**Background**

A university laboratory studies underwater autonomy. It needs a small, untethered, battery-powered hovering vehicle for surveys in test tanks and pools. Staff and students will change its instruments often.

**Goals**

- Move ahead, sideways and vertically, and turn on the spot. Survey at 0.3 m/s within 10 degrees of level; reach 0.6 m/s.
- Run 1.5 hours on a charge, from 22.2 V packs, drawing at most 480 W.
- Carry a 1.2 kg payload. Float within 2 degrees of level with or without it.
- Rise unaided if power fails, with 0.5 to 1.5 kg of spare buoyancy.
- Let a gloved diver stop all thrust with one hand.
- Charge without opening any watertight space.
- Let instruments be moved with hand tools.

**Constraints**

- Fresh water to 15 m, IP68.
- At most 50 kg, within 750 x 750 x 750 mm, cables and aerial included.
- Bear 450 N when lifted by a single handhold.
- Propellers must catch neither the vehicle's own leads nor a finger.
- Accept the laboratory's equipment:
  - three battery packs, 90 x 62 x 150 mm, 12 Ah
  - two computers and a network switch on PC/104 cards
  - velocity log, 90 mm across and 160 mm long, four M4 holes on a 36 mm square
  - scanning sonar, 46 mm across, four M4 holes on a 24 mm square
  - acoustic modem with a transducer on an M12 stud
  - two cameras, a heading gyro and a compass
  - pressure transmitter with a G1/4 thread
  - wet-mate connectors with 7/16-20 UNF studs
- Two vehicles a year. This is a middle-priced research tool: cost matters, but reliability matters more.
- The maker is a small university workshop. It can't pay for moulds or dies, and students do the assembly by hand.

# The design

**What the water asks for**

At 15 m the gauge pressure is 1000 x 9.81 x 15 = 147 kPa. That is mild, so seals and flat ends matter more than tube walls. An open vehicle about 0.62 m wide and 0.49 m high, with a drag coefficient of 0.8 on that outline, needs ½ x 1000 x 0.8 x 0.30 x 0.6² = 43 N at top speed. At survey speed it needs a quarter of that. The hardest dry load is the 450 N lift by one handhold.

**Two upright housings in an eight-sided cage**

The electronics and three packs need two tubes' worth of room. Laid end to end as one 220 mm cylinder, the two 384 mm tubes make 768 mm before any lid, which breaks the 750 mm limit. One upright cylinder of the same area would be 311 mm across. It would fill the middle, where I want the sideways thruster, and double the pressure load on its lid. So I stand two 220 mm housings at bow and stern, with their axes 334 mm apart. Motor electrics go aft and computers forward, which also keeps switching noise away from the instruments.

For the cage I weigh a welded frame against 20 x 20 slot profile. A welded frame needs new holes for every instrument change; slot nuts only need a key. An octagon with 250 mm sides makes all sixteen ring rails 218 mm long, so one saw stop serves them. A square of the same width would reach about 880 mm across its corners when it turns. The rails are aluminium 6063-T6, joined by milled 6061-T6 corner blocks.

**Keeping the housings dry and openable**

Each tube is 6061-T6, turned inside and out, with a welded bottom. The wall is thinnest, 4 mm, where the clamp groove meets the seal bore: 0.147 x 109 / 4 = 4 MPa. The flat bottom works harder. As a clamped plate 6 mm thick it sees 0.75 x 0.147 x 104.5² / 6² = 33 MPa, which suits welded metal, whose yield is about 105 MPa.

The lid needs something to screw to. A flange turned in one piece with the tube would need 244 mm stock. Instead, two acetal half clamps seat a rib in a groove 1 mm deep and carry six threaded inserts. Water pressure pushes the lid home, so once it is in, the screws work only against inside pressure and when the vehicle is lifted. A relief valve opens at 0.3 bar, or 0.03 x 34,600 = 1,040 N, about 173 N a screw. Two 3.5 mm O-rings sit in grooves 2.8 mm deep, a 20 % squeeze. Three of the screws, moved to jack holes, push the lid out again.

Everything inside hangs from its lid: boards on a bent plate that carries heat to the lid, then a deck, then the packs low down. Lifting the lid brings out the whole rack.

**Five thrusters, and a bow that lifts**

Four angled horizontal thrusters and two vertical ones would do the job with six drives. Five do it too: two for surge, two for heave, one for sway. Roll and pitch are left to floats high and weights low. The two thrusters of each pair turn opposite ways, so their torques cancel.

Each thruster has a brushed 775 motor rated 0.15 N m, driving a 76 mm propeller directly. I estimate 23 N at 3,300 rpm for 0.13 N m, with seal drag taking the rest, at about 3.1 A. The guards cost some of that thrust: the water passes about 1,950 mm² of bars at 2.2 m/s, and ½ x 1000 x 2.2² x 0.00195 = 4.7 N, which leaves about 18 N. The bridge limits current to 8 A, so the peak is 8 x 0.057 = 0.46 N m. On the 2 mm drive pin that is 0.46 / 0.006 = 77 N on each end, or 24 MPa in shear. Two 607 bearings carry the thrust, and two greased lip seals run on a ground 6 mm track of 316.

The surge pair would sit best at the centre of drag, near 245 mm up, but the heave thrusters start at 235 mm and stand in the same place. So the surge pair goes low, with its axis at 77 mm, on acetal pedestals that keep it 11 mm clear of the aft rail. The price is trim. At full thrust, 36 N x 0.168 m = 6.0 N m lifts the bow. The centre of buoyancy lies about 40 mm above the centre of mass, so it settles where 450 x 0.04 x sin θ matches that, at about 20 degrees. At survey speed it is about 6.

**Floating, and floating level**

The vehicle displaces 46.4 litres by my count. Two routed foam floats supply about 6.4 of them; without them it sinks. They are scalloped to let the heave thrusters' wash past. Eight stainless bars trim it. Four of them, 1.25 kg in all, are centred under the payload plate and come off when the payload goes on.

**Power, leads and the stop**

Two packs feed the motors, each through its own fuse and ideal diode; the third feeds the computers. Charging goes through ports in the lids, whose contact patterns accept no other port's plug.

For the stop, a push-button needs a moving seal. A magnet in a pull-out key, holding a reed switch shut, needs none. Pulling it drops the relay for all five drives.

Six of the leads that pass the heave thrusters are tied to arms on the inner clamps, then run down the side posts. All five outlets get the same snap-on grille, and two rings on struts and ribs close each intake. Spokes alone, open intakes or gaps of nearly 12 mm would let a slim fingertip reach the blades, so no gap is wider than 5.7 mm.

**Making two a year**

No part needs a mould. Profiles are sawn and tapped, tubes, lids and thruster metalwork turned, sheet metal laser cut, clamps and trays milled. Ducts, guards and propellers are sintered from nylon powder, which makes twisted blades and snap barbs at no tooling cost. Motors, connectors, seals, bearings and instruments are bought.

**Putting it together**

The bottom ring is screwed up on a flat table, with slot nuts loaded first. Weights, surge thrusters and seat plates follow, then the middle frame with the other thrusters. Housings, corner posts and top ring close the cage. The lids go in with their racks, then plugs, floats and aerial. For service, the plugs come off, the valve is vented, six screws come out, three of them jack the lid up, and the rack lifts clear.

**Check against the brief**

Two changes called for below before release aren't in the model yet: it still has the surge pair low down with the present motors and propellers, and the heave pair where it was; and the aerial's lead is still untied.

- Size: met, 648 x 632 x 638 mm.
- Mass: met on paper. The nominal estimate is 40 kg, but displacement less spare buoyancy gives 46.4 - 0.9 = 45.5 kg. Weighing must settle it; at 40 kg it would float 6.4 kg light and need ballast.
- Depth and IP68: to be tested under pressure.
- 0.6 m/s: missed by estimate, to be tested. With the guards on, 36 N standing still is already less than the 43 N of drag, thrust falls with speed, and with the bow up 20 degrees only 36 x cos 20° = 34 N points ahead. Stronger motors alone won't mend that: so low down, they lift the bow until the forward share peaks at 450 x 0.04 / (2 x 0.168) = 54 N, at 45 degrees, where the tilted cage drags far more than 43 N. Before release the surge pair must move up to the centre of drag, with the heave pair shifted to make room, and get stronger motors and propellers, with bridges and current limits to match, sized at speed with all guards on; at full thrust they will shorten the run.
- Within 10 degrees at 0.3 m/s: about 6 by estimate, to be tested. The 20 degrees in a dash is a real weakness.
- Sideways, vertical and turning motion: provided; control to be tested.
- Power: met by a limit in the controller, to be tested. Full thrust on the nominal voltage takes 5 x 3.1 x 22.2 = 344 W plus about 42 W of electronics. But with every motor at its rated 4 A the total would be 486 W, and the bridges let a fouled motor take 8 A for up to a second. On freshly charged packs, at 25.2 V, full thrust would also take about 500 W. So the controller holds the five motors together to 480 - 50 = 430 W, at some cost in thrust; the 50 W covers the electronics and their converters' losses. The stronger surge pair will come under the same limit.
- 1.5 hours: to be tested. The motor packs hold 533 Wh, or 1.55 hours at full thrust with no reserve. At the controller's 430 W, which the stronger surge pair may reach, they last 533 / 430 = 1.2 hours; surveying takes far less. I must ask the laboratory which it means: for 1.5 hours at full thrust the limit has to drop to 533 / 1.5 = 355 W.
- Payload, level and spare buoyancy: estimated within 1 degree and 0.9 kg; to be trimmed in water. With the payload on, the spare is 0.9 + 1.1 - 1.2 = 0.8 kg plus the water it displaces, so one over 0.7 litres must keep some bars.
- 450 N lift: to be tested. The handle sees at most 113 MPa, even taken as a freely supported bar with a point load. But the cage then hangs on the acetal tab of one outer clamp, which pushes up under one top rail, so the tab and the clamp inserts need a proof lift.
- Leads kept from propellers: to be tested. Ties hold most of the leads that pass the heave thrusters, and no gap in an outlet or intake is as wide as a 6 mm thruster lead. But the aerial's lead is only 4 mm thick and runs loose past the port heave outlet, where a bight of it could slip through the grille. Before release it must be tied to the clamp arm and the side post that it passes.
- Fingers: met on nominal sizes only. The outlets' gaps are at most 5.7 mm, 16 mm from the blades, and the intakes' at most 5.6 mm, 20 mm from them; for slots of up to 6 mm ISO 13857 asks 10 mm. Above that it asks 20, and sintering tolerance or a fingertip's push could widen them so far. Each guard must refuse a 6 mm gauge under load, or get narrower gaps. The thrust that the guards cost has to be measured.
- Gloved stop: provided; pull force to be tested.
- Charging closed: met; the charger replaces each lid's shorting plug, with 4 A through 10 A contacts.
- Instruments moved with hand tools: to be tried. Hex keys, a spanner and new cable ties do it, but the sway thruster's plate lies 16 mm above the heads of two of the velocity log's screws, so that plate may have to be loosened first.
- Equipment fit: met; nests 1 mm over the packs, PC/104 hole patterns, four-hole squares of 36 and 24 mm, and holes for the M12, G1/4 and 7/16-20 threads.
- Cost: not costed; to be priced before release.

The seal tracks aren't hardened, so I expect to inspect them at each seal change. Lip seals usually ask for about 45 HRC, so an endurance run must first show the wear, or the tracks need a hard coating.

design.py (build123d, millimetres) builds the pieces and their assembly, and ends with product, the parts list, where each made piece names the folder of its shop programs. Its other words: bodies: what moves as one, the first standing still; joins: how the copies of a body hold; joints: a tree, each at 0 in the pose drawn; holds_by: the pair that keeps a setting, or hand, or load; flexible: thin and springy; cables: drawn only; order: each copy with the way it comes from, and how far; show: about six seconds of the product at work; comes_out: pulls right out; yearly: how many are made in a year; spec: the ratings, loads, sizes and flows of such a product; drives: what moves each axis; tools: tool points with their payload; balances: it walks, flies, swims or balances. Part 1 of 4:

FILE: design.py
"""Twin-housing hovering underwater vehicle: an eight-sided cage, two upright pressure housings, five thrusters."""

import math
from collections import defaultdict

from build123d import *

# The bow is +y and holds the computers; the stern is -y and holds the motor electrics; port is -x.

# ---------------------------------------------------------------- threads and sheet
PITCH = {3: 0.5, 4: 0.7, 5: 0.8, 6: 1, 8: 1.25, 12: 1.5}
CLEAR = {3: 3.4, 4: 4.5, 5: 5.5}
CAP_HEAD = {3: (5.5, 3, 2.5), 4: (7, 4, 3), 5: (8.5, 5, 4)}  # ISO 4762: diameter, height, key
INSERT_HOLE = {4: 5, 5: 6}  # heat-set inserts
COUNTERBORE = 9  # for an M5 cap head
G14_D, G14_PITCH, G14_CORE = 13.157, 1.337, 11.8  # ISO 228 G1/4
SHEET, BEND_R, CORNER_R = 3, 4, 5

# ---------------------------------------------------------------- cage
PROFILE, PROFILE_R = 20, 1.5  # 20 x 20 slot profile, slot 6
SLOT, LIP, SLOT_W = 6.2, 1.6, 11
SLOT_DEPTH, SLOT_FLOOR = 6.1, 5.6
END_TAP = 16
SIDE, CAGE_H = 250, 435  # a regular octagon, corner to corner on the centre lines
HALF = SIDE / 2 / math.tan(math.radians(22.5))
SETBACK, BLOCK_WALL, BLOCK_BORE = 16, 3.5, 10
FLOOD_GROOVE_D, FLOOD_GROOVE_W, FLOOD_GROOVE_H = 16, 2.5, 1.5  # a corner post's closed chambers flood and drain through its open slot
RAIL_L, POST_L, CROSS_L = SIDE - 2 * SETBACK, CAGE_H - 2 * PROFILE, 2 * HALF - PROFILE
SIDE_POST_Y, LOW_RAIL_Y, MID_RAIL_Z = 46, 58, 188
SEAT_T, SEAT_W, SEAT_SCREW_X = 5, 230, 92
WEIGHT_L, WEIGHT_W, WEIGHT_T = 100, 20, 20  # trim weights
WEIGHT_PITCH, WEIGHT_STAGGER, PAYLOAD_X, LEVELLING_X = 60, 35, -95, 200

# ---------------------------------------------------------------- housings
HULL_D, HULL_BORE, HULL_Y = 220, 209, 167
SEAL_BORE, SEAL_BORE_L = 210, 30  # H8
STIFFENER_BORE, STIFFENER_W = 205, 24  # a ring left standing in the middle of the tube
BOTTOM_T, BOSS_D, BOSS_H = 6, 150, 4
BACKING_H, BACKING_BORE, WELD_BEVEL = 3, 200, 2
BOTTOM_Z, HULL_TOP = PROFILE + SEAT_T, CAGE_H - PROFILE
TUBE_L = HULL_TOP - BOTTOM_Z - BOTTOM_T
CLAMP_T, CLAMP_R, CLAMP_GAP = 20, 124, 1
RIB_D, RIB_H = 218, 12
EAR_X, EAR_END, EAR_T = 135, 144, 16
TAB_W, TAB_SCREW_X = 90, 30
LID_D, LID_T, LID_SCREW_R = 244, 15, 116.5
LID_TOP = HULL_TOP + LID_T
LID_SCREWS = [(LID_SCREW_R * math.cos(math.radians(a)), LID_SCREW_R * math.sin(math.radians(a))) for a in range(30, 360, 60)]
JACK_HOLES = [(LID_SCREW_R * math.cos(math.radians(a)), LID_SCREW_R * math.sin(math.radians(a))) for a in range(15, 360, 120)]  # M5
DOWEL_D, DOWEL_L, DOWEL_SEAT, DOWEL_HOLE, DOWEL_ANGLE = 6, 30, 5.98, 6.5, 105  # a lid fits one way only
SPIGOT_D, SPIGOT_L, RECESS_D = 209.9, 24, 195  # f7
LID_CORD, LID_GROOVE_W, LID_GROOVE_D, LID_GROOVES = 3.5, 4.8, 204.4, (6.5, 15.5)
LID_RING, LID_TAP, LID_INSERT_L = 200, 9.5, 10
DIAGONAL = 40  # the handle above the lid and the board plate under it lie along this line
HANDLE_T, HANDLE_W, HANDLE_H, HANDLE_EDGE = 8, 20, 46, 1.5
HANDLE_L, HANDLE_SCREW_R = 216, 100
HANDLE_GRIP, HANDLE_SLOPE, HANDLE_R = 110, 50, 20  # room for four gloved fingers; the connectors beside the grip stand 25 clear of it
STUD_D, STUD_PITCH, STUD_L, STUD_HOLE = 11.11, 1.27, 23, 11.3  # 7/16-20 UNF bulkhead connectors
CONNECTORS = {  # hexagon, barrel, mating face, sleeve diameter, top of the sleeve, top of the boot, cable
    "Small": (19, 15.5, 24, 24, 42, 60, 6),
    "Large": (25, 25, 30, 38, 52, 74, 8)}
CONTACTS = {  # the contacts' radius as a share of the barrel, and their angles: a plug misses every other pattern by 0.9 mm or more
    2: (0.34, (0, 180)), 3: (0.18, (0, 85, 210)), 4: (0.28, (0, 75, 150, 280)), 5: (0.24, (0, 115, 185, 240, 305)),
    6: (0.28, (0, 50, 105, 155, 205, 255))}
KINDS = {  # size and contacts: the stop port and each charge port have a kind that no other port has
    "Small": ("Small", 4), "Two-way": ("Small", 2), "Three-way": ("Small", 3), "Five-way": ("Small", 5), "Six-way": ("Small", 6),
    "Large": ("Large", 4), "Large five-way": ("Large", 5), "Large six-way": ("Large", 6)}
MOTOR_PORTS = {
    "link": ("Large", -12, -81), "charge": ("Large six-way", 36, -73), "lamp": ("Small", -72, 4), "stop": ("Two-way", -76, -29),
    "port heave": ("Small", -57, 36), "port surge": ("Small", -23, 49), "sway": ("Small", 22, 78),
    "starboard heave": ("Small", 76, 26), "starboard surge": ("Small", 80, -10)}
COMPUTER_PORTS = {  # the cameras' ports stand aside from the middle of the lid, clear of the grip
    "link": ("Large", -12, -81), "sonar": ("Large five-way", -14, 76), "bow camera": ("Small", -29, 41), "down camera": ("Small", 19, -52),
    "log": ("Five-way", 57, -54), "aerial": ("Six-way", -80, -3), "modem": ("Small", -60, 54), "charge": ("Three-way", 78, -3),
    "shore": ("Small", 28, 76)}
VENT_AT, VENT_KNOB_D, VENT_H = (49, -24), 16, 20
DEPTH_SENSOR_AT = (-47, 13)

# ---------------------------------------------------------------- racks, hung from the lids
ROD_AF, ROD_R, ROD_TAP = 10, 88, 16
ROD_SPOTS = [(ROD_R * math.cos(math.radians(a)), ROD_R * math.sin(math.radians(a))) for a in (0, 120, 240)]
PACK_L, PACK_W, PACK_H = 90, 62, 150
TRAY_D, TRAY_T, TRAY_POCKET = 196, 12, 8
TRAY_Z, TRAY_CBORE = 33, 6
MOTOR_PACKS, COMPUTER_PACKS = (-PACK_W / 2, PACK_W / 2), (-PACK_W / 2,)
PAD_T, PAD_SQUEEZED = 6, 4
PACK_Z = TRAY_Z + TRAY_T - TRAY_POCKET
DECK_D, DECK_Z = 200, PACK_Z + PACK_H + PAD_SQUEEZED
UPPER_ROD, LOWER_ROD = (HULL_TOP - DECK_Z - SHEET, 8), (DECK_Z - TRAY_Z - TRAY_T, 12)  # length, stud
LEAD_HOLES, LEAD_HOLE_D, PROBE_HOLE_D = [(66, -PACK_W / 2), (66, PACK_W / 2)], 20, 12
PROBE_AT, PROBE_D, PROBE_L, PROBE_HEAD = (-72, -10), 6, 11.5, 6
PROBE_THREAD, PROBE_WELL_D, WELL_VENT_D, WELL_VENT_OFF = 7, 22, 3, 8.5
DRYER_AT, DRYER_D, DRYER_H = (10, 72), 36, 12
GYRO_AT, GYRO_SIZE, GYRO_HOLES = (-8, -32), (89, 58, 33), (99, 46)
MODEM_AT, MODEM_SIZE, MODEM_HOLES = (-8, 27), (89, 44, 25), (99, 32)
PLATE_W, PLATE_H, PLATE_FLANGE, PLATE_SCREWS = 150, 160, 27, [(-45, -4.5), (0, -4.5), (45, -4.5)]
WINDOW_W, WINDOW_H, WINDOW_DROP = 120, 20, 29
STANDOFF, STACK_STANDOFF, PCB_T = 8, 15, 1.6
PC104_HOLES = [(-40, -42.9), (40, -42.9), (-36.2, 42.9), (37.5, 42.9)]  # PC/104
BUS_Y, BUS_SOCKET, BUS_TAILS = -36, (66, 10, 11), (62, 6, 2)  # PC/104, non-stackthrough: the tails end 2 above the socket of the card below
CARD_INLET = (-38, -27, 8, 8, 9)  # each card's own keyed 5 V socket
BOARDS = {  # size, holes, side of the plate, place along the plate, drop under the lid
    "driver": ((140, 90), [(x, y) for x in (-37.5, 37.5) for y in (-40, 40)], 1, 0, 92),
    "control": ((150, 90), [(x, y) for x in (-50, 50) for y in (-40, 40)], -1, 0, 92),
    "supply": ((134, 76), [(x, y) for x in (-45, 45) for y in (-22, 22)], 1, 0, 129),
    "compass": ((64, 44), [(x, y) for x in (-28, 28) for y in (-18, 18)], 1, -36, 66),
    "stack": ((90, 96), PC104_HOLES, -1, 0, 92)}
MOTOR_BOARDS, COMPUTER_BOARDS = ("driver", "control"), ("supply", "compass", "stack")
DRIVER_PLUGS = {"sway": (-50, 37), "starboard heave": (-25, 37), "starboard surge": (0, 37), "port surge": (25, 37), "port heave": (50, 37),
                "power": (-55, -33), "signals": (8, -36)}
CONTROL_PLUGS = {"link": (-33, 38), "stop": (-14, 38), "lamp": (0, 38), "charge": (24, 37), "pack 1": (68, -21), "pack 2": (68, 5),
                 "power": (18, -35), "signals": (-26, -36), "leak": (-62, -22)}
SUPPLY_PLUGS = {"pack": (-42, -8), "charge": (-28, 20), "leak": (12, 22), "alarm": (28, 22)}
OUTLETS = {  # of the supply board, by volts: one for each load, with a fuse of its own
    24: {name: (-10 + 22 * k, 32) for k, name in enumerate(("log", "sonar", "modem"))},
    12: {name: (62, 11 - 10 * k) for k, name in enumerate(("bow camera", "down camera", "depth sensor"))},
    5: {name: (-47 + 21 * k, -33) for k, name in enumerate(("gyro", "network switch", "computer 2", "computer 1", "compass", "radio"))}}
OUTLET_AT = {name: at for rail in OUTLETS.values() for name, at in rail.items()}
GAP_PAD, GAP_PAD_T, GAP_PAD_AT = 25, 10, (-2, -13)  # under the supply board's 5 V converter

# ---------------------------------------------------------------- thruster, along z from its tail
THRUSTER_L, DUCT_D, PROP_D = 175, 95, 76
CAN_D, CAN_L, CAN_TAIL = 52, 106, 9
CAN_TAIL_R, CAN_BORE, CAN_MOUTH = 10, 42.4, 46  # heat-sink paste fills the 0.2 round the motor
CAN_RELIEF, CAN_RELIEF_Z, CAN_LEAD_IN = 48, 98.5, 2.8  # the O-ring passes the screw holes without touching them
MOTOR_D, MOTOR_L, MOTOR_Z = 42, 66, 83  # frame size 775
MOTOR_BOSS, MOTOR_BOSS_H, MOTOR_SCREW_R = 17.5, 4.5, 14.5
MOTOR_SHAFT, MOTOR_SHAFT_L, MOTOR_FLAT, TERMINAL_Y = 5, 17, 0.5, 14
FLANGE_T, HUB_BORE = 6, 15.5
NOSE_Z = MOTOR_Z + FLANGE_T
BEARING_BORE, BEARING_D, BEARING_W, BEARING_Z = 7, 19, 6, 105  # two of 607
SHAFT_D, TRACK_Z, SHAFT_WAY = 6, 120, 8  # the seals' track: the bearings pass it with 0.5 clear all round
SHOULDER_D, COLLAR_D, COLLAR_END = 9.4, 6.9, 119  # behind the bearings, and ahead of their clip
CLIP_Z, CLIP_GROOVE, CLIP_T = BEARING_Z + 2 * BEARING_W, 5, 0.7  # DIN 6799
SEAL_D, SEAL_W, SEAL_Z = 16, 7, 121
NOSE_END, NOSE_TIP_D, NOSE_CORD = 135.5, 24, 2
NOSE_RING, NOSE_GROOVE_Z, NOSE_GROOVE_W, NOSE_GROOVE_D = 42, 93.5, 2.65, 42.8
NOSE_SCREW_Z, NOSE_TAP, KEY_POCKET_D, KEY_POCKET_H = 101, 8, 7.4, 4.5
SOCKET_D, SOCKET_Z, SOCKET_DEPTH, SET_SCREW_Z = 12, 89.5, 11.5, 95.5
PIN_D, PIN_L, PIN_Z, SHAFT_END = 2, 14, 139, 168
BEARING_SEAT, PIN_HOLE = BEARING_BORE + 0.005, PIN_D  # k5; H7, in which the h8 pin slides: the propeller's slot shuts it in
PROP_Z, PROP_END, PROP_PITCH = 136.5, 160, 45
BLADE_Z, BLADES = 148, 3
BLADE_SECTIONS = [(7, 15, 3), (17, 24, 2.4), (28, 31, 1.8), (39, 25, 1.4)]  # radius, chord, thickness
DUCT_Z, THROAT_R, GUARD_Z = 125, 39.3, 160
DUCT_END, SNAP_R, SNAP_BARB, SNAP_ARC, SNAP_RELIEF = 168, 43, 0.8, 16, 0.6
SPOKE_W, SPOKE_H, GUARD_HUB_D = 3, 4, 16  # the guard's spokes bear a knock of 50 N
GRILLE_RINGS, GRILLE_W = (14.2, 21, 27.9, 34.8), 1.2  # gaps under 6, 16 from the blades, for 2 N of thrust
INTAKE_RINGS, INTAKE_BAR = ((33.5, 115.1), (38.7, 121)), 2.4  # radius and z: gaps under 6, 20 from the blades, for 3 N of thrust
PRY_W, PRY_H = 8, 2  # a notch for a screwdriver under each barb
SLEEVE_R, SLEEVE_BORE, SLEEVE_Z = 29, 52.3, 86
SLEEVE_END, STRUT_T = 110, 4
FOOT, FOOT_Z, FOOT_PITCH = 33, 55, 36
FOOT_W, INSERT_L = 47, 8
SURGE_X, SWAY_X, HEAVE_X, HEAVE_Z = 180, 40, 175, 290
PEDESTAL_L, PEDESTAL_W, PEDESTAL_H, PEDESTAL_R = 88, 50, 24, 6
PEDESTAL_PITCH, PEDESTAL_SEAT, PEDESTAL_WEB, PEDESTAL_BORE = 70, 15, 11, 8
CARRIER_L, CARRIER_W, CARRIER_SCREW_X = 84, 108, 35
CARRIER_HOLE = CONNECTORS["Small"][3] + 2  # passes a camera's moulded plug with its locking sleeve
HEAVE_PLATE_W, HEAVE_POST_PITCH = 52, 32

# ---------------------------------------------------------------- cable gland M12 x 1.5, screwed into thick walls
CABLE_GLAND_D = 12  # entry thread, major diameter
CABLE_GLAND_TL = 8  # length of the entry thread, from the hexagon
CABLE_GLAND_RING = 1  # sealing ring under the hexagon, squeezed
CABLE_GLAND_S = 15  # spanner size of body and dome nut
CABLE_GLAND_H = 21  # height above the panel, tightened
CABLE_GLAND_HEX = 5.0  # top of the body's hexagon above the panel
CABLE_GLAND_NECK = 12.4  # neck inside the dome nut
CABLE_GLAND_SEAL = 9.8  # outside of the seal
CABLE_GLAND_CMAX = 7  # thickest cable
GLAND_D = CABLE_GLAND_D

# ---------------------------------------------------------------- outside sensors
POD_D, POD_L, POD_BORE, POD_FLOOR = 62, 56, 30.2, 12  # camera pods
POD_SCREW_R, POD_TAP, BEZEL_TAP = 27, 10.2, 8
PANE_D, PANE_T, PANE_RIM, PANE_BOSS, PANE_RING = 46, 6, 5, 34, 36
PANE_GROOVE_W, PANE_GROOVE_H, BEZEL_HOLE = 2.8, 1.5, 35
POD_SCREWS = [(POD_SCREW_R, 0), (0, POD_SCREW_R), (-POD_SCREW_R, 0), (0, -POD_SCREW_R)]
DOWN_CAMERA_X, BOW_CAMERA_X, BOW_CAMERA_Y = 110, 190, 165
BOW_CAMERA_DROP, CAMERA_BRACKET_W, CAMERA_SCREW_X = 48, 60, 16
CAMERA_RAIL_Y = HALF * math.sqrt(2) - BOW_CAMERA_X - BOW_CAMERA_Y
LOG_D, LOG_L, LOG_GLAND_Z, LOG_GLAND_ANGLE = 90, 160, 55, 225  # Doppler velocity log
SONAR_D, SONAR_H, SONAR_OUT = 46, 46, 68
SONAR_ALONG, SONAR_PITCH, SONAR_SCREW_X, SONAR_T = 26, 24, 15, 5
SONAR_HOLE, SONAR_CAP_D, SONAR_CAP_H = 16, 9, 2
LEAD_SLOT = 8  # a lead with its plug moulded on goes sideways into its hole
MODEM_D, MODEM_L, MODEM_Z, MODEM_OUT = 36, 86, 222, 30
MODEM_OFF, MODEM_BRACKET_W, MODEM_SCREWS = 6, 50, (22, 46)
LAMP_SIZE, LAMP_X, LAMP_PITCH = (56, 30, 22), -76, 38
TIE_HEIGHTS, LOW_TIE_Z, RAIL_TIE_X = (325, 362), 255, 200
TIE_W, TIE_T, TIE_HEAD, TIED_D = 4.8, 1.3, (8, 5.6, 7.9), 6.4
BUNDLED_D = 5.8  # the tie draws the rubber jackets together
BUNDLE_Z, BUNDLE_TIE_X = HULL_TOP + BUNDLED_D, 35  # the leads' slack lies between the lids, on a tongue of each inner clamp
TONGUE_W, TONGUE_HOLE, TONGUE_HOLE_Y = 14, 6, HULL_Y - BUNDLED_D - 1.8
ARM_Y, ARM_W, ARM_END, ARM_TIES = 100, 2 * TIED_D, 205, (150, 195)  # two arms of each inner clamp carry the leads past the heave thrusters

# ---------------------------------------------------------------- floats, aerial and stop switch
FLOAT_T, FLOAT_OUT, FLOAT_IN = 55, HALF + 13, 143
FLOAT_R, FLOAT_EDGE = 4, 1.5
SCALLOP_X, SCALLOP_R = 125, 100
FLOAT_BOLT_X = 233
FLOAT_BOLT_Y = HALF * math.sqrt(2) - FLOAT_BOLT_X
BUSH_D, BUSH_HOLE, BUSH_SEAT = 14, 14.2, 35
NOTCH_X, NOTCH_FROM, NOTCH_TO, NOTCH_R = 272, -64, 96, 8
AERIAL_Y, WHIP_Y, WHIP_H = 33, 18, 143
WHIP_SEAMS = (34, 50)  # at each end of its collar
WHIP_RING, WHIP_GROOVE_D = 9, 13
SHELF_W, SHELF_L, SHELF_T = 56, 122, 12
SHELF_PITCH, SHELF_SEAT = 90, 5
BOX_W, BOX_L, BOX_H = 44, 110, 40
BOX_R, BOX_LID_T, BOX_GLAND_Z = 6, 8, 25
BOX_POCKET, GASKET_W, GASKET_T = (26, 80, 26), 3, 1.5
GASKET_LAND, GASKET_GROOVE, GASKET_SEAT = 2, 4.5, 1.2  # the water presses the gasket against the land
BOX_FEET, BOX_LID_SCREWS, BOX_TAP = [(16.5, 30), (-16.5, -30)], (30, 99), 9.2
STOP_AT = (-163, -243)
HOLDER_D, HOLDER_H, HOLDER_SHANK, HOLDER_SHANK_L = 22, 14, 18, 30
CUP_D, CUP_H, REED_D, REED_L, REED_WAY = 14, 12, 6, 17, 8
REED_Z = HOLDER_H - CUP_H - 1 - REED_L
KEY_H, KEY_GROOVE_D, KEY_GROOVE_Z = 18, 10.6, 8
MAGNET_D, MAGNET_HOLE, MAGNET_H, MAGNET_Z = 8, 8.1, 4, 1.5  # potted 1 deep, against rust

# ---------------------------------------------------------------- outlines: (radius, z) or (x, y); a third number is the radius of the arc that ends there
TUBE_GROOVE = (TUBE_L - CLAMP_T - 0.2, TUBE_L - CLAMP_T + RIB_H)
TUBE_FOOT = [(HULL_D / 2 - WELD_BEVEL, 0), (HULL_D / 2, WELD_BEVEL)]
TUBE_RIM = [(HULL_D / 2, TUBE_L - 0.5), (HULL_D / 2 - 0.5, TUBE_L)]
TUBE_MOUTH = [(SEAL_BORE / 2 + 1, TUBE_L), (SEAL_BORE / 2, TUBE_L - 3), (SEAL_BORE / 2, TUBE_L - SEAL_BORE_L), (HULL_BORE / 2, TUBE_L - SEAL_BORE_L - 1.5)]
TUBE_UPPER_BORE = [(HULL_BORE / 2, (TUBE_L + STIFFENER_W) / 2 + 2), (STIFFENER_BORE / 2, (TUBE_L + STIFFENER_W) / 2)]
TUBE_LOWER_BORE = [(HULL_BORE / 2, 0), *[(r, TUBE_L - z) for r, z in TUBE_UPPER_BORE]]
BOTTOM_UNDER = [(BOSS_D / 2 - 1, -BOSS_H), (BOSS_D / 2, 1 - BOSS_H), (BOSS_D / 2, 0), (HULL_D / 2 - 0.5, 0), (HULL_D / 2, 0.5)]
BOTTOM_OVER = [(HULL_D / 2, BOTTOM_T - WELD_BEVEL), (HULL_D / 2 - WELD_BEVEL, BOTTOM_T), (HULL_BORE / 2 - 0.2, BOTTOM_T),
               (HULL_BORE / 2 - 0.2, BOTTOM_T + BACKING_H - 1), (HULL_BORE / 2 - 1.2, BOTTOM_T + BACKING_H)]
BOTTOM_FLOOR = [(BACKING_BORE / 2, BOTTOM_T + BACKING_H), (BACKING_BORE / 2, BOTTOM_T)]
LID_RECESS = [(RECESS_D / 2, 0), (RECESS_D / 2, 0.5 - SPIGOT_L), (RECESS_D / 2 + 0.5, -SPIGOT_L)]
LID_SPIGOT = [(SPIGOT_D / 2 - 0.8, -SPIGOT_L), (SPIGOT_D / 2, 2.5 - SPIGOT_L), (SPIGOT_D / 2, 0), (LID_D / 2 - 0.5, 0), (LID_D / 2, 0.5)]
LID_RIM = [(LID_D / 2, LID_T - 1), (LID_D / 2 - 1, LID_T)]
CAN_OUTSIDE = [(CAN_D / 2 - CAN_TAIL_R, 0), (CAN_D / 2, CAN_TAIL_R, -CAN_TAIL_R), (CAN_D / 2, CAN_L)]
CAN_INSIDE = [(CAN_RELIEF / 2 + 0.4, CAN_L), (CAN_RELIEF / 2, CAN_L - 1), (CAN_RELIEF / 2, CAN_RELIEF_Z), (CAN_MOUTH / 2, CAN_RELIEF_Z - CAN_LEAD_IN),
              (CAN_MOUTH / 2, MOTOR_Z), (CAN_BORE / 2 + 0.4, MOTOR_Z), (CAN_BORE / 2, MOTOR_Z - 1), (CAN_BORE / 2, CAN_TAIL)]
NOSE_SPIGOT = [(CAN_MOUTH / 2 - 0.55, NOSE_Z), (CAN_MOUTH / 2 - 0.05, NOSE_Z + 1.4), (CAN_MOUTH / 2 - 0.05, CAN_RELIEF_Z - 0.5),
               (CAN_RELIEF / 2 - 0.1, CAN_RELIEF_Z + 0.5), (CAN_RELIEF / 2 - 0.1, CAN_L), (CAN_D / 2, CAN_L), (CAN_D / 2, SLEEVE_END)]
NOSE_CONE = [(CAN_D / 2, SLEEVE_END), (NOSE_TIP_D / 2, NOSE_END, -45)]
NOSE_SEAL_SEAT = [(SEAL_D / 2 + 0.4, NOSE_END), (SEAL_D / 2, NOSE_END - 1), (SEAL_D / 2, SEAL_Z), (SHAFT_WAY / 2, SEAL_Z)]
NOSE_BEARING_SEAT = [(SHAFT_WAY / 2, CLIP_Z + 1.5), (HUB_BORE / 2, CLIP_Z + 1.5), (HUB_BORE / 2, CLIP_Z), (BEARING_D / 2, CLIP_Z),
                     (BEARING_D / 2, NOSE_Z + 0.4), (BEARING_D / 2 + 0.4, NOSE_Z)]
FLANGE_OUTSIDE = [(CAN_MOUTH / 2 - 0.55, MOTOR_Z), (CAN_MOUTH / 2 - 0.05, MOTOR_Z + 0.5), (CAN_MOUTH / 2 - 0.05, NOSE_Z), (BEARING_D / 2 - 0.03, NOSE_Z),
                  (BEARING_D / 2 - 0.03, BEARING_Z - 0.4), (BEARING_D / 2 - 0.43, BEARING_Z)]
FLANGE_BOSS_SEAT = [(HUB_BORE / 2, MOTOR_Z + MOTOR_BOSS_H + 0.3), (MOTOR_BOSS / 2 + 0.03, MOTOR_Z + MOTOR_BOSS_H + 0.3),
                    (MOTOR_BOSS / 2 + 0.03, MOTOR_Z + 0.4), (MOTOR_BOSS / 2 + 0.43, MOTOR_Z)]
SHAFT_SOCKET = [(SOCKET_D / 2, SOCKET_Z), (SOCKET_D / 2, BEARING_Z - 1), (SHOULDER_D / 2, BEARING_Z - 1), (SHOULDER_D / 2, BEARING_Z)]
SHAFT_SEAT = [(BEARING_SEAT / 2, BEARING_Z), (BEARING_SEAT / 2, CLIP_Z)]
SHAFT_COLLAR = [(COLLAR_D / 2, CLIP_Z), (COLLAR_D / 2, COLLAR_END)]
SHAFT_TRACK = [(SHAFT_D / 2, TRACK_Z), (SHAFT_D / 2, PROP_END - 4)]
SHAFT_STUD = [(2.5, PROP_END - 2.5), (2.5, SHAFT_END - 0.6), (1.9, SHAFT_END)]
POD_MOUTH = [(PANE_D / 2 + 0.6, POD_L), (PANE_D / 2 + 0.2, POD_L - 0.4), (PANE_D / 2 + 0.2, POD_L - PANE_RIM), (POD_BORE / 2 + 0.4, POD_L - PANE_RIM),
             (POD_BORE / 2, POD_L - PANE_RIM - 0.4), (POD_BORE / 2, POD_FLOOR)]
HOLDER_OUTSIDE = [(HOLDER_SHANK / 2 - 0.6, -HOLDER_SHANK_L), (HOLDER_SHANK / 2 - 0.1, 0.5 - HOLDER_SHANK_L), (HOLDER_SHANK / 2 - 0.1, 0),
                  (HOLDER_D / 2, 0), (HOLDER_D / 2, HOLDER_H)]
HOLDER_CUP = [(CUP_D / 2 + 0.6, HOLDER_H), (CUP_D / 2, HOLDER_H - 1.5), (CUP_D / 2, HOLDER_H - CUP_H), (REED_D / 2 + 0.1, HOLDER_H - CUP_H)]
KEY_SPIGOT = [(CUP_D / 2 - 0.6, 0.5), (CUP_D / 2 - 0.1, 1.5), (CUP_D / 2 - 0.1, CUP_H), (HOLDER_D / 2, CUP_H)]
KEY_KNOB = [(HOLDER_D / 2, CUP_H + KEY_H - 3), (HOLDER_D / 2 - 3, CUP_H + KEY_H, -3)]
KEY_WAIST_Z, KEY_WAIST_W, KEY_WAIST_D = CUP_H + 7, 6, 17


def turn_xy(point, degrees):
    c, s = math.cos(math.radians(degrees)), math.sin(math.radians(degrees))
    return (point[0] * c - point[1] * s, point[0] * s + point[1] * c)


def square(pitch_x, pitch_y):
    return [(x * pitch_x / 2, y * pitch_y / 2) for x, y in ((-1, -1), (1, -1), (1, 1), (-1, 1))]


def drill_depth(d, tap):
    return tap + 2 * PITCH[d]


def tap_hole(d, depth):
    """A blind thread at each of the present locations, with the tap drill's run-out under it."""
    CounterBoreHole((d - PITCH[d]) / 2, d / 2, depth, depth=drill_depth(d, depth))


def section(*points, plane=Plane.XZ):
    """The face inside an outline of lines and arcs."""
    with BuildSketch(plane) as face:
        with BuildLine():
            for a, b in zip(points, (*points[1:], points[0])):
                if len(b) == 3:
                    RadiusArc(a[:2], b[:2], b[2])
                elif a[:2] != b:
                    Line(a[:2], b)
        make_face()
    return face.sketch


def band(inner_d, outer_d, z, width):
    """The section of a ring or groove that is centred on z."""
    return section(*[((inner_d + outer_d) / 4 + r, z + h) for r, h in square((outer_d - inner_d) / 2, width)])


def radial(radius, z, angle):
    """A place on a cylinder, facing outward."""
    return Rot(0, 0, angle) * Pos(radius, 0, z) * Rot(0, 90, 0)


# ================================================================ cage
def profile_section(closed=0):
    """Across x. With closed = 3 only the slot toward -z is open."""
    face, floor = PROFILE / 2, PROFILE / 2 - SLOT_DEPTH
    flank = [(SLOT_W / 2, face - LIP), (SLOT_W / 2, floor + (SLOT_W - SLOT_FLOOR) / 2), (SLOT_FLOOR / 2, floor)]
    with BuildSketch(Plane.YZ) as profile:
        RectangleRounded(PROFILE, PROFILE, PROFILE_R)
        with PolarLocations(0, 4):
            Polygon(*[(-u, v) for u, v in flank], *flank[::-1], align=None, mode=Mode.SUBTRACT)
        with PolarLocations(face, 4 - closed, start_angle=-90):
            Rectangle(2 * LIP + 1, SLOT, mode=Mode.SUBTRACT)
        Circle((5 - PITCH[5]) / 2, mode=Mode.SUBTRACT)
    return profile.sketch


def profile_bar(length, closed=0, from_top=(), from_side=()):
    """A length of profile, tapped M5 at both ends; cross holes take a cap head down to the slot's floor."""
    with BuildPart() as bar:
        extrude(profile_section(closed), amount=length / 2, both=True)
        with Locations(radial(length / 2, 0, 0), radial(length / 2, 0, 180)):
            Hole(5 / 2, END_TAP)
        holes = [Pos(x, 0, PROFILE / 2) for x in from_top] + [Pos(x, PROFILE / 2, 0) * Rot(-90, 0, 0) for x in from_side]
        if holes:
            with Locations(*holes):
                CounterBoreHole(CLEAR[5] / 2, COUNTERBORE / 2, SLOT_DEPTH, depth=PROFILE)
    return bar.part


SIDE_POST_HOLES, LOW_RAIL_HOLES, MID_RAIL_HOLES = (-SIDE_POST_Y, SIDE_POST_Y), (-LOW_RAIL_Y, LOW_RAIL_Y), (MID_RAIL_Z - CAGE_H / 2,)


def make_rail():
    return profile_bar(RAIL_L)


def make_upper_side_rail():
    return profile_bar(RAIL_L, from_top=SIDE_POST_HOLES)


def make_lower_side_rail():
    return profile_bar(RAIL_L, from_top=SIDE_POST_HOLES, from_side=LOW_RAIL_HOLES)


def make_corner_post():
    return profile_bar(POST_L, closed=3)


def make_side_post():
    return profile_bar(POST_L, from_top=MID_RAIL_HOLES)


def make_cross_rail():
    return profile_bar(CROSS_L)


RAIL_ANGLE = 112.5  # from a corner's outward line to each of its rails
BLOCK_FLANK = [(PROFILE / 2, PROFILE / 2), turn_xy((SETBACK, -PROFILE / 2), RAIL_ANGLE), turn_xy((SETBACK, PROFILE / 2), RAIL_ANGLE)]
BLOCK_OUTLINE = BLOCK_FLANK + [(x, -y) for x, y in BLOCK_FLANK[::-1]]


def make_corner_block():
    """+x points out of the cage; the post stands on the top face. Each screw goes in through the opposite side."""
    with BuildPart() as block:
        extrude(section(*BLOCK_OUTLINE, plane=Plane.XY), amount=PROFILE, dir=(0, 0, 1))
        seats = [radial(BLOCK_WALL - SETBACK, PROFILE / 2, 180 + a) for a in (RAIL_ANGLE, -RAIL_ANGLE)]
        with Locations(*seats, Pos(0, 0, PROFILE - BLOCK_WALL) * Rot(180, 0, 0)):
            Hole(CLEAR[5] / 2, BLOCK_WALL + 1)
            Cylinder(BLOCK_BORE / 2, 2 * PROFILE, align=(Align.CENTER, Align.CENTER, Align.MIN), mode=Mode.SUBTRACT)
        revolve(band(FLOOD_GROOVE_D - 2 * FLOOD_GROOVE_W, FLOOD_GROOVE_D, PROFILE, 2 * FLOOD_GROOVE_H), Axis.Z, mode=Mode.SUBTRACT)
    return block.part


SEAT_END, SEAT_INNER = HALF - HULL_Y, LOW_RAIL_Y - HULL_Y
SEAT_SCREWS = [(x, y) for x in (-SEAT_SCREW_X, SEAT_SCREW_X) for y in (SEAT_INNER, SEAT_END)]


def make_seat_plate():
    """About the housing's axis, +y toward the end rail; the outer corners clear the posts."""
    flank = [(SEAT_W / 2, SEAT_INNER - PROFILE / 2), (SEAT_W / 2, SEAT_END - 16), (SEAT_W / 2 - 10, SEAT_END + 9)]
    with BuildPart() as plate:
        with BuildSketch() as outline:
            Polygon(*flank, *[(-x, y) for x, y in flank[::-1]], align=None)
            fillet(outline.vertices(), 4)
        extrude(amount=SEAT_T)
        Hole(BOSS_D / 2 + 0.4)
        with Locations(*SEAT_SCREWS):
            Hole(CLEAR[5] / 2)
    return plate.part


def make_trim_weight():
    with BuildPart() as weight:
        Box(WEIGHT_L, WEIGHT_W, WEIGHT_T, align=(Align.CENTER, Align.CENTER, Align.MIN))
        with GridLocations(WEIGHT_PITCH, 0, 2, 1):
            Hole(CLEAR[5] / 2)
    return weight.part


# ================================================================ plates and brackets
FOOT_HOLES = square(FOOT_PITCH, FOOT_PITCH)
CARRIER_SCREWS = square(2 * CARRIER_SCREW_X, 2 * SIDE_POST_Y)
HEAVE_SCREWS = [(HALF - HEAVE_X, y * HEAVE_POST_PITCH / 2) for y in (-1, 1)]
SONAR_SCREWS = [(x, -SONAR_OUT) for x in (-SONAR_SCREW_X, SONAR_SCREW_X)]
CAMERA_SCREWS = [(x, CAMERA_RAIL_Y + x) for x in (-CAMERA_SCREW_X, CAMERA_SCREW_X)]
CAMERA_LEGS = (CAMERA_RAIL_Y + CAMERA_SCREW_X + 10, BOW_CAMERA_DROP + FOOT_PITCH / 2 + 9)
MODEM_LEGS = (MODEM_OUT + MODEM_D / 2, MODEM_SCREWS[-1] + 10)
MODEM_HOLE = 12.5  # for the M12 stud
PEDESTAL_SCREWS = [(x * PEDESTAL_PITCH / 2, 0) for x in (-1, 1)]


def slotted_hole(d, y, reach):
    """A hole on the y axis that is open toward +y."""
    with BuildSketch() as hole:
        with Locations((0, y)):
            Circle(d / 2)
            Rectangle(LEAD_SLOT, reach, align=(Align.CENTER, Align.MIN))
    return hole.sketch


def modem_seat():
    return slotted_hole(MODEM_HOLE, MODEM_OUT, MODEM_D)


def make_carrier_plate():
    """Spans the middle rails and takes the sway thruster, the velocity log, a camera or the payload."""
    with BuildPart() as plate:
        with BuildSketch():
            RectangleRounded(CARRIER_L, CARRIER_W, CORNER_R)
        extrude(amount=SHEET)
        Hole(CARRIER_HOLE / 2)
        with Locations(*FOOT_HOLES):
            Hole(CLEAR[4] / 2)
        with Locations(*CARRIER_SCREWS):
            Hole(CLEAR[5] / 2)
    return plate.part


def make_thruster_pedestal():
    """Stands on the forward bottom rail and lifts a surge thruster's duct clear of the aft one."""
    with BuildPart() as pedestal:
        with BuildSketch():
            RectangleRounded(PEDESTAL_L, PEDESTAL_W, PEDESTAL_R)
        extrude(amount=PEDESTAL_H)
        with Locations(*[(x, y, PEDESTAL_H) for x, y in PEDESTAL_SCREWS]):
            CounterBoreHole(CLEAR[5] / 2, COUNTERBORE / 2, PEDESTAL_H - PEDESTAL_SEAT)
        with Locations(*[Pos(x, y) * Rot(180, 0, 0) for x, y in FOOT_HOLES]):
            CounterBoreHole(CLEAR[4] / 2, PEDESTAL_BORE / 2, PEDESTAL_H - PEDESTAL_WEB)
    return pedestal.part


def make_heave_plate():
    reach = HALF - HEAVE_X + PROFILE / 2
    with BuildPart() as plate:
        with BuildSketch():
            with Locations(((reach - HEAVE_PLATE_W / 2) / 2, 0)):
                RectangleRounded(reach + HEAVE_PLATE_W / 2, HEAVE_PLATE_W, CORNER_R)
        extrude(amount=SHEET)
        with Locations(*FOOT_HOLES):
            Hole(CLEAR[4] / 2)
        with Locations(*HEAVE_SCREWS):
            Hole(CLEAR[5] / 2)
    return plate.part


def make_sonar_plate():
    with BuildPart() as plate:
        with BuildSketch() as outline:
            Circle(SONAR_D / 2 + 1)
            Rectangle(SONAR_D + 2, SONAR_OUT + PROFILE / 2, align=(Align.CENTER, Align.MAX))
            fillet(outline.vertices().group_by(Axis.Y)[0], CORNER_R)
            add(slotted_hole(SONAR_HOLE, 0, SONAR_D), mode=Mode.SUBTRACT)
        extrude(amount=SONAR_T)
        with Locations(*square(SONAR_PITCH, SONAR_PITCH)):
            Hole(CLEAR[4] / 2)
        with Locations(*SONAR_SCREWS):
            Hole(CLEAR[5] / 2)
    return plate.part


def angle_plate(flat, upright, width):
    """A right-angle bend across x, with its heel at the origin: one leg along +y, the other along +z."""
    r = BEND_R + SHEET
    with BuildPart() as plate:
        extrude(section((flat, 0), (flat, SHEET), (r, SHEET), (SHEET, r, BEND_R), (SHEET, upright), (0, upright), (0, r), (r, 0, -r), plane=Plane.YZ),
                amount=width / 2, both=True)
        fillet([e for e in plate.edges() if abs(e.length - SHEET) < 0.01], CORNER_R)
    return plate.part


def upright_spot(x, z):
    return Pos(x, 0, z) * Rot(90, 0, 0)


def make_camera_bracket():
    """Hangs under a diagonal rail, so its rail screws lie at 45 degrees."""
    with BuildPart() as bracket:
        add(angle_plate(*CAMERA_LEGS, CAMERA_BRACKET_W))
        with Locations(*CAMERA_SCREWS):
            Hole(CLEAR[5] / 2, SHEET)
        with Locations(upright_spot(0, BOW_CAMERA_DROP)):
            Hole(CARRIER_HOLE / 2, SHEET)
            with Locations(*FOOT_HOLES):
                Hole(CLEAR[4] / 2, SHEET)
    return bracket.part


def make_modem_bracket():
    with BuildPart() as bracket:
        add(angle_plate(*MODEM_LEGS, MODEM_BRACKET_W))
        extrude(modem_seat(), amount=SHEET, mode=Mode.SUBTRACT)
        with Locations(*[upright_spot(MODEM_OFF, z) for z in MODEM_SCREWS]):
            Hole(CLEAR[5] / 2, SHEET)
    return bracket.part


# ================================================================ housings
def make_housing_tube():
    """Turned inside and out, so that seal bore, groove and foot are round and true to each other."""
    with BuildPart() as tube:
        revolve(section(*TUBE_FOOT, *TUBE_RIM, *TUBE_MOUTH, *TUBE_UPPER_BORE, *TUBE_LOWER_BORE[::-1]), Axis.Z)
        revolve(band(RIB_D, HULL_D + 2, sum(TUBE_GROOVE) / 2, TUBE_GROOVE[1] - TUBE_GROOVE[0]), Axis.Z, mode=Mode.SUBTRACT)  # for the clamp's rib
    return tube.part


def make_housing_bottom():
    """The boss centres it in the seat plate, the step backs the weld."""
    with BuildPart() as bottom:
        revolve(section((0, -BOSS_H), *BOTTOM_UNDER, *BOTTOM_OVER, *BOTTOM_FLOOR, (0, BOTTOM_T)), Axis.Z)
    return bottom.part


TAB_SCREWS = [(x, SEAT_END) for x in (-TAB_SCREW_X, TAB_SCREW_X)]
RIB_RELIEF, TONGUE_HOLE_AT = HULL_D + 0.4, (BUNDLE_TIE_X, TONGUE_HOLE_Y)
DOWEL_AT = turn_xy((LID_SCREW_R, 0), DOWEL_ANGLE)
MOTOR_DOWEL, COMPUTER_DOWEL = turn_xy(DOWEL_AT, 180), DOWEL_AT  # each over its outer clamp


def housing_clamp(tab):
    """Half a collar: its rib lies in the tube's groove, and the lid screws down onto its inserts. The leads are tied to the inner one."""
    with BuildPart() as clamp:
        with BuildSketch() as outline:
            Circle(CLAMP_R)
            Rectangle(2 * EAR_END, 2 * EAR_T + CLAMP_GAP)
            if tab:
                Rectangle(TAB_W, SEAT_END + PROFILE / 2, align=(Align.CENTER, Align.MIN))
            else:
                with Locations((0, HULL_Y - ARM_Y)):
                    RectangleRounded(2 * ARM_END, ARM_W, 3)
                with Locations((BUNDLE_TIE_X, 0)):
                    RectangleRounded(TONGUE_W, HULL_Y + BUNDLED_D, 3, align=(Align.CENTER, Align.MIN))
            fillet([v for v in outline.vertices() if v.Y > 1 and abs(math.hypot(v.X, v.Y) - CLAMP_R) < 0.01], 5.5)
            Circle(RIB_D / 2, mode=Mode.SUBTRACT)
            split(bisect_by=Plane.XZ.offset(-CLAMP_GAP / 2), keep=Keep.BOTTOM)
        extrude(amount=CLAMP_T)
        with Locations((0, 0, CLAMP_T)):
            Hole(RIB_RELIEF / 2, CLAMP_T - RIB_H)
        with Locations(*LID_SCREWS[:3]):
            Hole(INSERT_HOLE[5] / 2)
        with Locations(*[upright_spot(x, CLAMP_T / 2) for x in (-EAR_X, EAR_X)]):
            Hole((CLEAR[5] if tab else 5) / 2, EAR_T + CLAMP_GAP)
        if tab:
            with Locations(*TAB_SCREWS):
                Hole(CLEAR[5] / 2)
            with Locations(DOWEL_AT):
                Hole(DOWEL_HOLE / 2)
        else:
            with Locations(TONGUE_HOLE_AT):
                Hole(TONGUE_HOLE / 2)
    return clamp.part


def make_outer_clamp():
    return housing_clamp(tab=True)


def make_inner_clamp():
    return housing_clamp(tab=False)


HANDLE_SCREWS = [(x, 0) for x in (-HANDLE_SCREW_R, HANDLE_SCREW_R)]
HANDLE_HOLES = [Pos(x, HANDLE_T, HANDLE_W / 2) * Rot(-90, 0, 0) for x, _ in HANDLE_SCREWS]
LID_HANDLE_HOLES = [turn_xy(p, DIAGONAL) for p in HANDLE_SCREWS]
LID_RACK_HOLES = [turn_xy(p, DIAGONAL) for p in ROD_SPOTS + PLATE_SCREWS]
MOTOR_G14, COMPUTER_G14 = [VENT_AT], [VENT_AT, DEPTH_SENSOR_AT]


def housing_lid(ports, g14, dowel):
    """z = 0 is the face that lies on the tube. Its screws draw it in from 20 up; three of them, in the jack holes, lift it out as far."""
    with BuildPart() as lid:
        revolve(section((0, 0), *LID_RECESS, *LID_SPIGOT, *LID_RIM, (0, LID_T)), Axis.Z)
        for drop in LID_GROOVES:
            revolve(band(LID_GROOVE_D, SEAL_BORE, -drop, LID_GROOVE_W), Axis.Z, mode=Mode.SUBTRACT)
        with Locations(*LID_SCREWS):
            Hole(CLEAR[5] / 2, LID_T)
        with Locations(*JACK_HOLES):
            Hole(5 / 2, LID_T)
        with Locations(dowel):
            Hole(DOWEL_SEAT / 2, LID_T)
        with Locations(*[(x, y) for _, x, y in ports.values()]):
            Hole(STUD_HOLE / 2, LID_T)
        with Locations(*g14):
            Hole(G14_D / 2, LID_T)
        with Locations(*[(x, y, LID_T) for x, y in LID_HANDLE_HOLES], *[Pos(x, y) * Rot(180, 0, 0) for x, y in LID_RACK_HOLES]):
            tap_hole(5, LID_TAP)
    return lid.part


def make_motor_lid():
    return housing_lid(MOTOR_PORTS, MOTOR_G14, MOTOR_DOWEL)


def make_computer_lid():
    return housing_lid(COMPUTER_PORTS, COMPUTER_G14, COMPUTER_DOWEL)


def make_lid_handle():
    """A bow, lying on its side."""
    clear, slope = HANDLE_H - HANDLE_T, math.radians(HANDLE_SLOPE)
    run, knee = clear / math.tan(slope), HANDLE_GRIP / 2 + HANDLE_T * math.tan(slope / 2)
    half = [(HANDLE_GRIP / 2, clear), (HANDLE_GRIP / 2 + run, 0), (HANDLE_L / 2, 0), (HANDLE_L / 2, HANDLE_T), (knee + run, HANDLE_T), (knee, HANDLE_H)]
    with BuildPart() as handle:
        with BuildSketch() as outline:
            Polygon(*half, *[(-x, y) for x, y in half[::-1]], align=None)
            for (x, y), radius in ((half[0], HANDLE_R), (half[5], HANDLE_R + HANDLE_T), (half[4], 8), (half[3], 3)):
                fillet([v for v in outline.vertices() if math.dist((abs(v.X), v.Y), (x, y)) < 0.01], radius)
        extrude(amount=HANDLE_W)
        chamfer([edge for face in handle.faces().filter_by(Axis.Z) for edge in face.edges()], HANDLE_EDGE)
        with Locations(*HANDLE_HOLES):
            Hole(CLEAR[5] / 2, HANDLE_T)
    return handle.part


# ================================================================ racks
ROD_NECK, ROD_NECK_L = 3.8, 1.5


def rack_rod(length, stud):
    """Hexagon bar with an M5 stud on top and an M5 hole below."""
    with BuildPart() as rod:
        with BuildSketch():
            RegularPolygon(ROD_AF / 2, 6, major_radius=False)
        extrude(amount=length)
        revolve(section((0, length), (ROD_NECK / 2, length), (ROD_NECK / 2, length + ROD_NECK_L), (2.5, length + ROD_NECK_L),
                        (2.5, length + stud - 0.6), (1.9, length + stud), (0, length + stud)), Axis.Z)
        with Locations(Rot(180, 0, 0)):
            tap_hole(5, ROD_TAP)
    return rod.part


def make_upper_rod():
    return rack_rod(*UPPER_ROD)


def make_lower_rod():
    return rack_rod(*LOWER_ROD)


TRAY_NEST_R, WELL_VENT_AT = 6.5, (PROBE_AT[0], PROBE_AT[1] + WELL_VENT_OFF)


def tray_nest(packs):
    """The middle across the tray, then length and width."""
    return sum(packs) / len(packs), PACK_L + 1, len(packs) * PACK_W + 1


def pack_tray(packs):
    """The rack stands on its flat underside; the leak probe's pins end inside a vented well."""
    middle, length, width = tray_nest(packs)
    with BuildPart() as tray:
        Cylinder(TRAY_D / 2, TRAY_T, align=(Align.CENTER, Align.CENTER, Align.MIN))
        with BuildSketch(Plane.XY.offset(TRAY_T)):
            with Locations((0, middle)):
                RectangleRounded(length, width, TRAY_NEST_R)
        extrude(amount=-TRAY_POCKET, mode=Mode.SUBTRACT)
        with Locations(*[Pos(x, y) * Rot(180, 0, 0) for x, y in ROD_SPOTS]):
            CounterBoreHole(CLEAR[5] / 2, COUNTERBORE / 2, TRAY_CBORE)
        with Locations(Pos(*PROBE_AT) * Rot(180, 0, 0)):
            CounterBoreHole(PROBE_D / 2, PROBE_WELL_D / 2, TRAY_T - PROBE_THREAD)
        with Locations(WELL_VENT_AT):
            Hole(WELL_VENT_D / 2)
    return tray.part


def make_battery_tray():
    return pack_tray(MOTOR_PACKS)


def make_computer_tray():
    return pack_tray(COMPUTER_PACKS)


def make_battery_pad():
    with BuildPart() as pad:
        with BuildSketch():
            RectangleRounded(PACK_L - 10, 2 * PACK_W - 14, 8)
        extrude(amount=PAD_T)
    return pad.part


GYRO_SCREWS = [(GYRO_AT[0] + x, GYRO_AT[1] + y) for x, y in square(*GYRO_HOLES)]
MODEM_FEET = [(MODEM_AT[0] + x, MODEM_AT[1] + y) for x, y in square(*MODEM_HOLES)]
DECK_TAPS = [*GYRO_SCREWS, *MODEM_FEET, DRYER_AT]


def make_rack_deck():
    with BuildPart() as deck:
        Cylinder(DECK_D / 2, SHEET, align=(Align.CENTER, Align.CENTER, Align.MIN))
        with Locations(*ROD_SPOTS):
            Hole(CLEAR[5] / 2)
        with Locations(*LEAD_HOLES):
            Hole(LEAD_HOLE_D / 2)
        with Locations(PROBE_AT):
            Hole(PROBE_HOLE_D / 2)
        with Locations(*DECK_TAPS):
            Hole(3 / 2)
    return deck.part


def plate_taps(boards):
    """The standoff threads of these boards: along the plate, and down from the lid."""
    return [(along - side * x, drop - y) for _, holes, side, along, drop in map(BOARDS.get, boards) for x, y in holes]


PLATE_FLANGE_HOLES = [(x, PLATE_FLANGE / 2 - y) for x, y in PLATE_SCREWS]


def board_plate(boards):
    """Its flange is screwed under the lid, which takes the boards' heat to the water."""
    with BuildPart() as plate:
        add(angle_plate(PLATE_FLANGE, PLATE_H, PLATE_W))
        with Locations(*PLATE_FLANGE_HOLES):
            Hole(CLEAR[5] / 2, SHEET)
        with BuildSketch(upright_spot(0, WINDOW_DROP)):
            SlotOverall(WINDOW_W, WINDOW_H)  # the leads' way from side to side
        extrude(amount=-SHEET, mode=Mode.SUBTRACT)
        with Locations(*[upright_spot(x, z) for x, z in plate_taps(boards)]):
            Hole(3 / 2, SHEET)
    return plate.part


def make_driver_plate():
    return board_plate(MOTOR_BOARDS)


def make_computer_plate():
    return board_plate(COMPUTER_BOARDS)


PCB_HOLE, PCB_R, FUSE_AT, FUSE_PEG = 3.2, 3, (42, 20), 2.4
PACK_FUSES = {name: (x - 11, y) for name, (x, y) in CONTROL_PLUGS.items() if name.startswith("pack")}


def bare_board(name):
    size, holes = BOARDS[name][:2]
    with BuildPart() as board:
        with BuildSketch():
            RectangleRounded(*size, PCB_R)
        extrude(amount=PCB_T)
        with Locations(*holes):
            Hole(PCB_HOLE / 2)
    return board.part


def make_driver_board():
    return bare_board("driver")


def make_control_board():
    with BuildPart() as board:
        add(bare_board("control"))
        with Locations(FUSE_AT, *PACK_FUSES.values()):
            Hole(FUSE_PEG / 2)
    return board.part


def make_supply_board():
    return bare_board("supply")


# ================================================================ thruster
NOSE_SCREW_ANGLES = (0, 90, 180, 270)

MOTOR_SCREWS = [(x, 0) for x in (-MOTOR_SCREW_R, MOTOR_SCREW_R)]
CAN_HOLE, KEY_HOLE, CSK_D = 3.2, 4, 6.8


def make_motor_can():
    with BuildPart() as can:
        revolve(section((GLAND_D / 2, 0), *CAN_OUTSIDE, *CAN_INSIDE, (GLAND_D / 2, CAN_TAIL)), Axis.Z)
        with Locations(*[radial(CAN_D / 2, NOSE_SCREW_Z, a) for a in NOSE_SCREW_ANGLES]):
            Hole(CAN_HOLE / 2, 5)
    return can.part


def make_thruster_nose():
    """Carries both bearings and both lip seals, with grease between the lips; the motor screws' heads stand in two pockets and take its torque."""
    with BuildPart() as nose:
        revolve(section(*NOSE_SPIGOT, *NOSE_CONE, *NOSE_SEAL_SEAT, *NOSE_BEARING_SEAT), Axis.Z)
        revolve(band(NOSE_GROOVE_D, CAN_MOUTH, NOSE_GROOVE_Z, NOSE_GROOVE_W), Axis.Z, mode=Mode.SUBTRACT)
        with Locations(*[(x, y, NOSE_Z) for x, y in MOTOR_SCREWS]):
            Hole(KEY_POCKET_D / 2, KEY_POCKET_H)
        with Locations(*[radial(CAN_RELIEF / 2, NOSE_SCREW_Z, a) for a in NOSE_SCREW_ANGLES]):
            tap_hole(3, NOSE_TAP)
    return nose.part


def make_motor_flange():
    """Lies between the can's shoulder and the nose; its hub holds the bearings' outer rings."""
    with BuildPart() as flange:
        revolve(section(*FLANGE_OUTSIDE, (HUB_BORE / 2, BEARING_Z), *FLANGE_BOSS_SEAT), Axis.Z)
        with Locations(*MOTOR_SCREWS):
            Hole(CLEAR[4] / 2, NOSE_Z)
        with Locations(radial(BEARING_D / 2, SET_SCREW_Z, 90)):
            Hole(KEY_HOLE / 2, 4)  # the way to the set screw
    return flange.part


def make_propeller_shaft():
    """The seals run greased on the ground 316, at 1.2 m/s. The socket ends 1 past the motor's shaft, so that the two 607s take all the thrust."""
    with BuildPart() as shaft:
        revolve(section((0, SOCKET_Z), *SHAFT_SOCKET, *SHAFT_SEAT, *SHAFT_COLLAR, *SHAFT_TRACK, *SHAFT_STUD, (0, SHAFT_END)), Axis.Z)
        revolve(band(CLIP_GROOVE, BEARING_BORE + 1, CLIP_Z + CLIP_T / 2 + 0.025, CLIP_T + 0.05), Axis.Z, mode=Mode.SUBTRACT)
        with Locations(Pos(0, 0, SOCKET_Z) * Rot(180, 0, 0)):
            CounterBoreHole(MOTOR_SHAFT / 2 - 0.1, MOTOR_SHAFT / 2, SOCKET_DEPTH, depth=SOCKET_DEPTH + 0.7)
        with Locations(radial(SOCKET_D / 2, SET_SCREW_Z, 90)):
            Hole(3 / 2, SOCKET_D / 2)
        with Locations(radial(0, PIN_Z, 0)):
            Hole(PIN_HOLE / 2, SHAFT_D)
    return shaft.part


def propeller(hand):
    with BuildPart() as blade:
        for radius, chord, thickness in BLADE_SECTIONS:
            slope = math.atan(PROP_PITCH / (2 * math.pi * radius))
            with BuildSketch(Plane((radius, 0, BLADE_Z), x_dir=(0, math.cos(slope), hand * math.sin(slope)), z_dir=(1, 0, 0))):
                SlotOverall(chord, thickness)
        loft()
        Cylinder(PROP_D / 2, 2 * THRUSTER_L, rotation=(0, 0, 180), mode=Mode.INTERSECT)
    with BuildPart() as prop:
        revolve(section((0, PROP_Z), (NOSE_TIP_D / 2, PROP_Z), (8, PROP_END, -80), (0, PROP_END)), Axis.Z)
        with PolarLocations(0, BLADES, start_angle=60):
            add(blade.part)
        Hole(SHAFT_D / 2 + 0.15, THRUSTER_L)
        with Locations((0, 0, PIN_Z + PIN_D / 2)):
            Box(PIN_L + 1, PIN_D + 0.3, 6, align=(Align.CENTER, Align.CENTER, Align.MAX), mode=Mode.SUBTRACT)  # for the drive pin
    return prop.part


def make_right_propeller():
    return propeller(1)


def make_left_propeller():
    return propeller(-1)


INSERT_SPOTS = [Pos(FOOT, y, FOOT_Z + z) * Rot(0, 90, 0) for y, z in FOOT_HOLES]
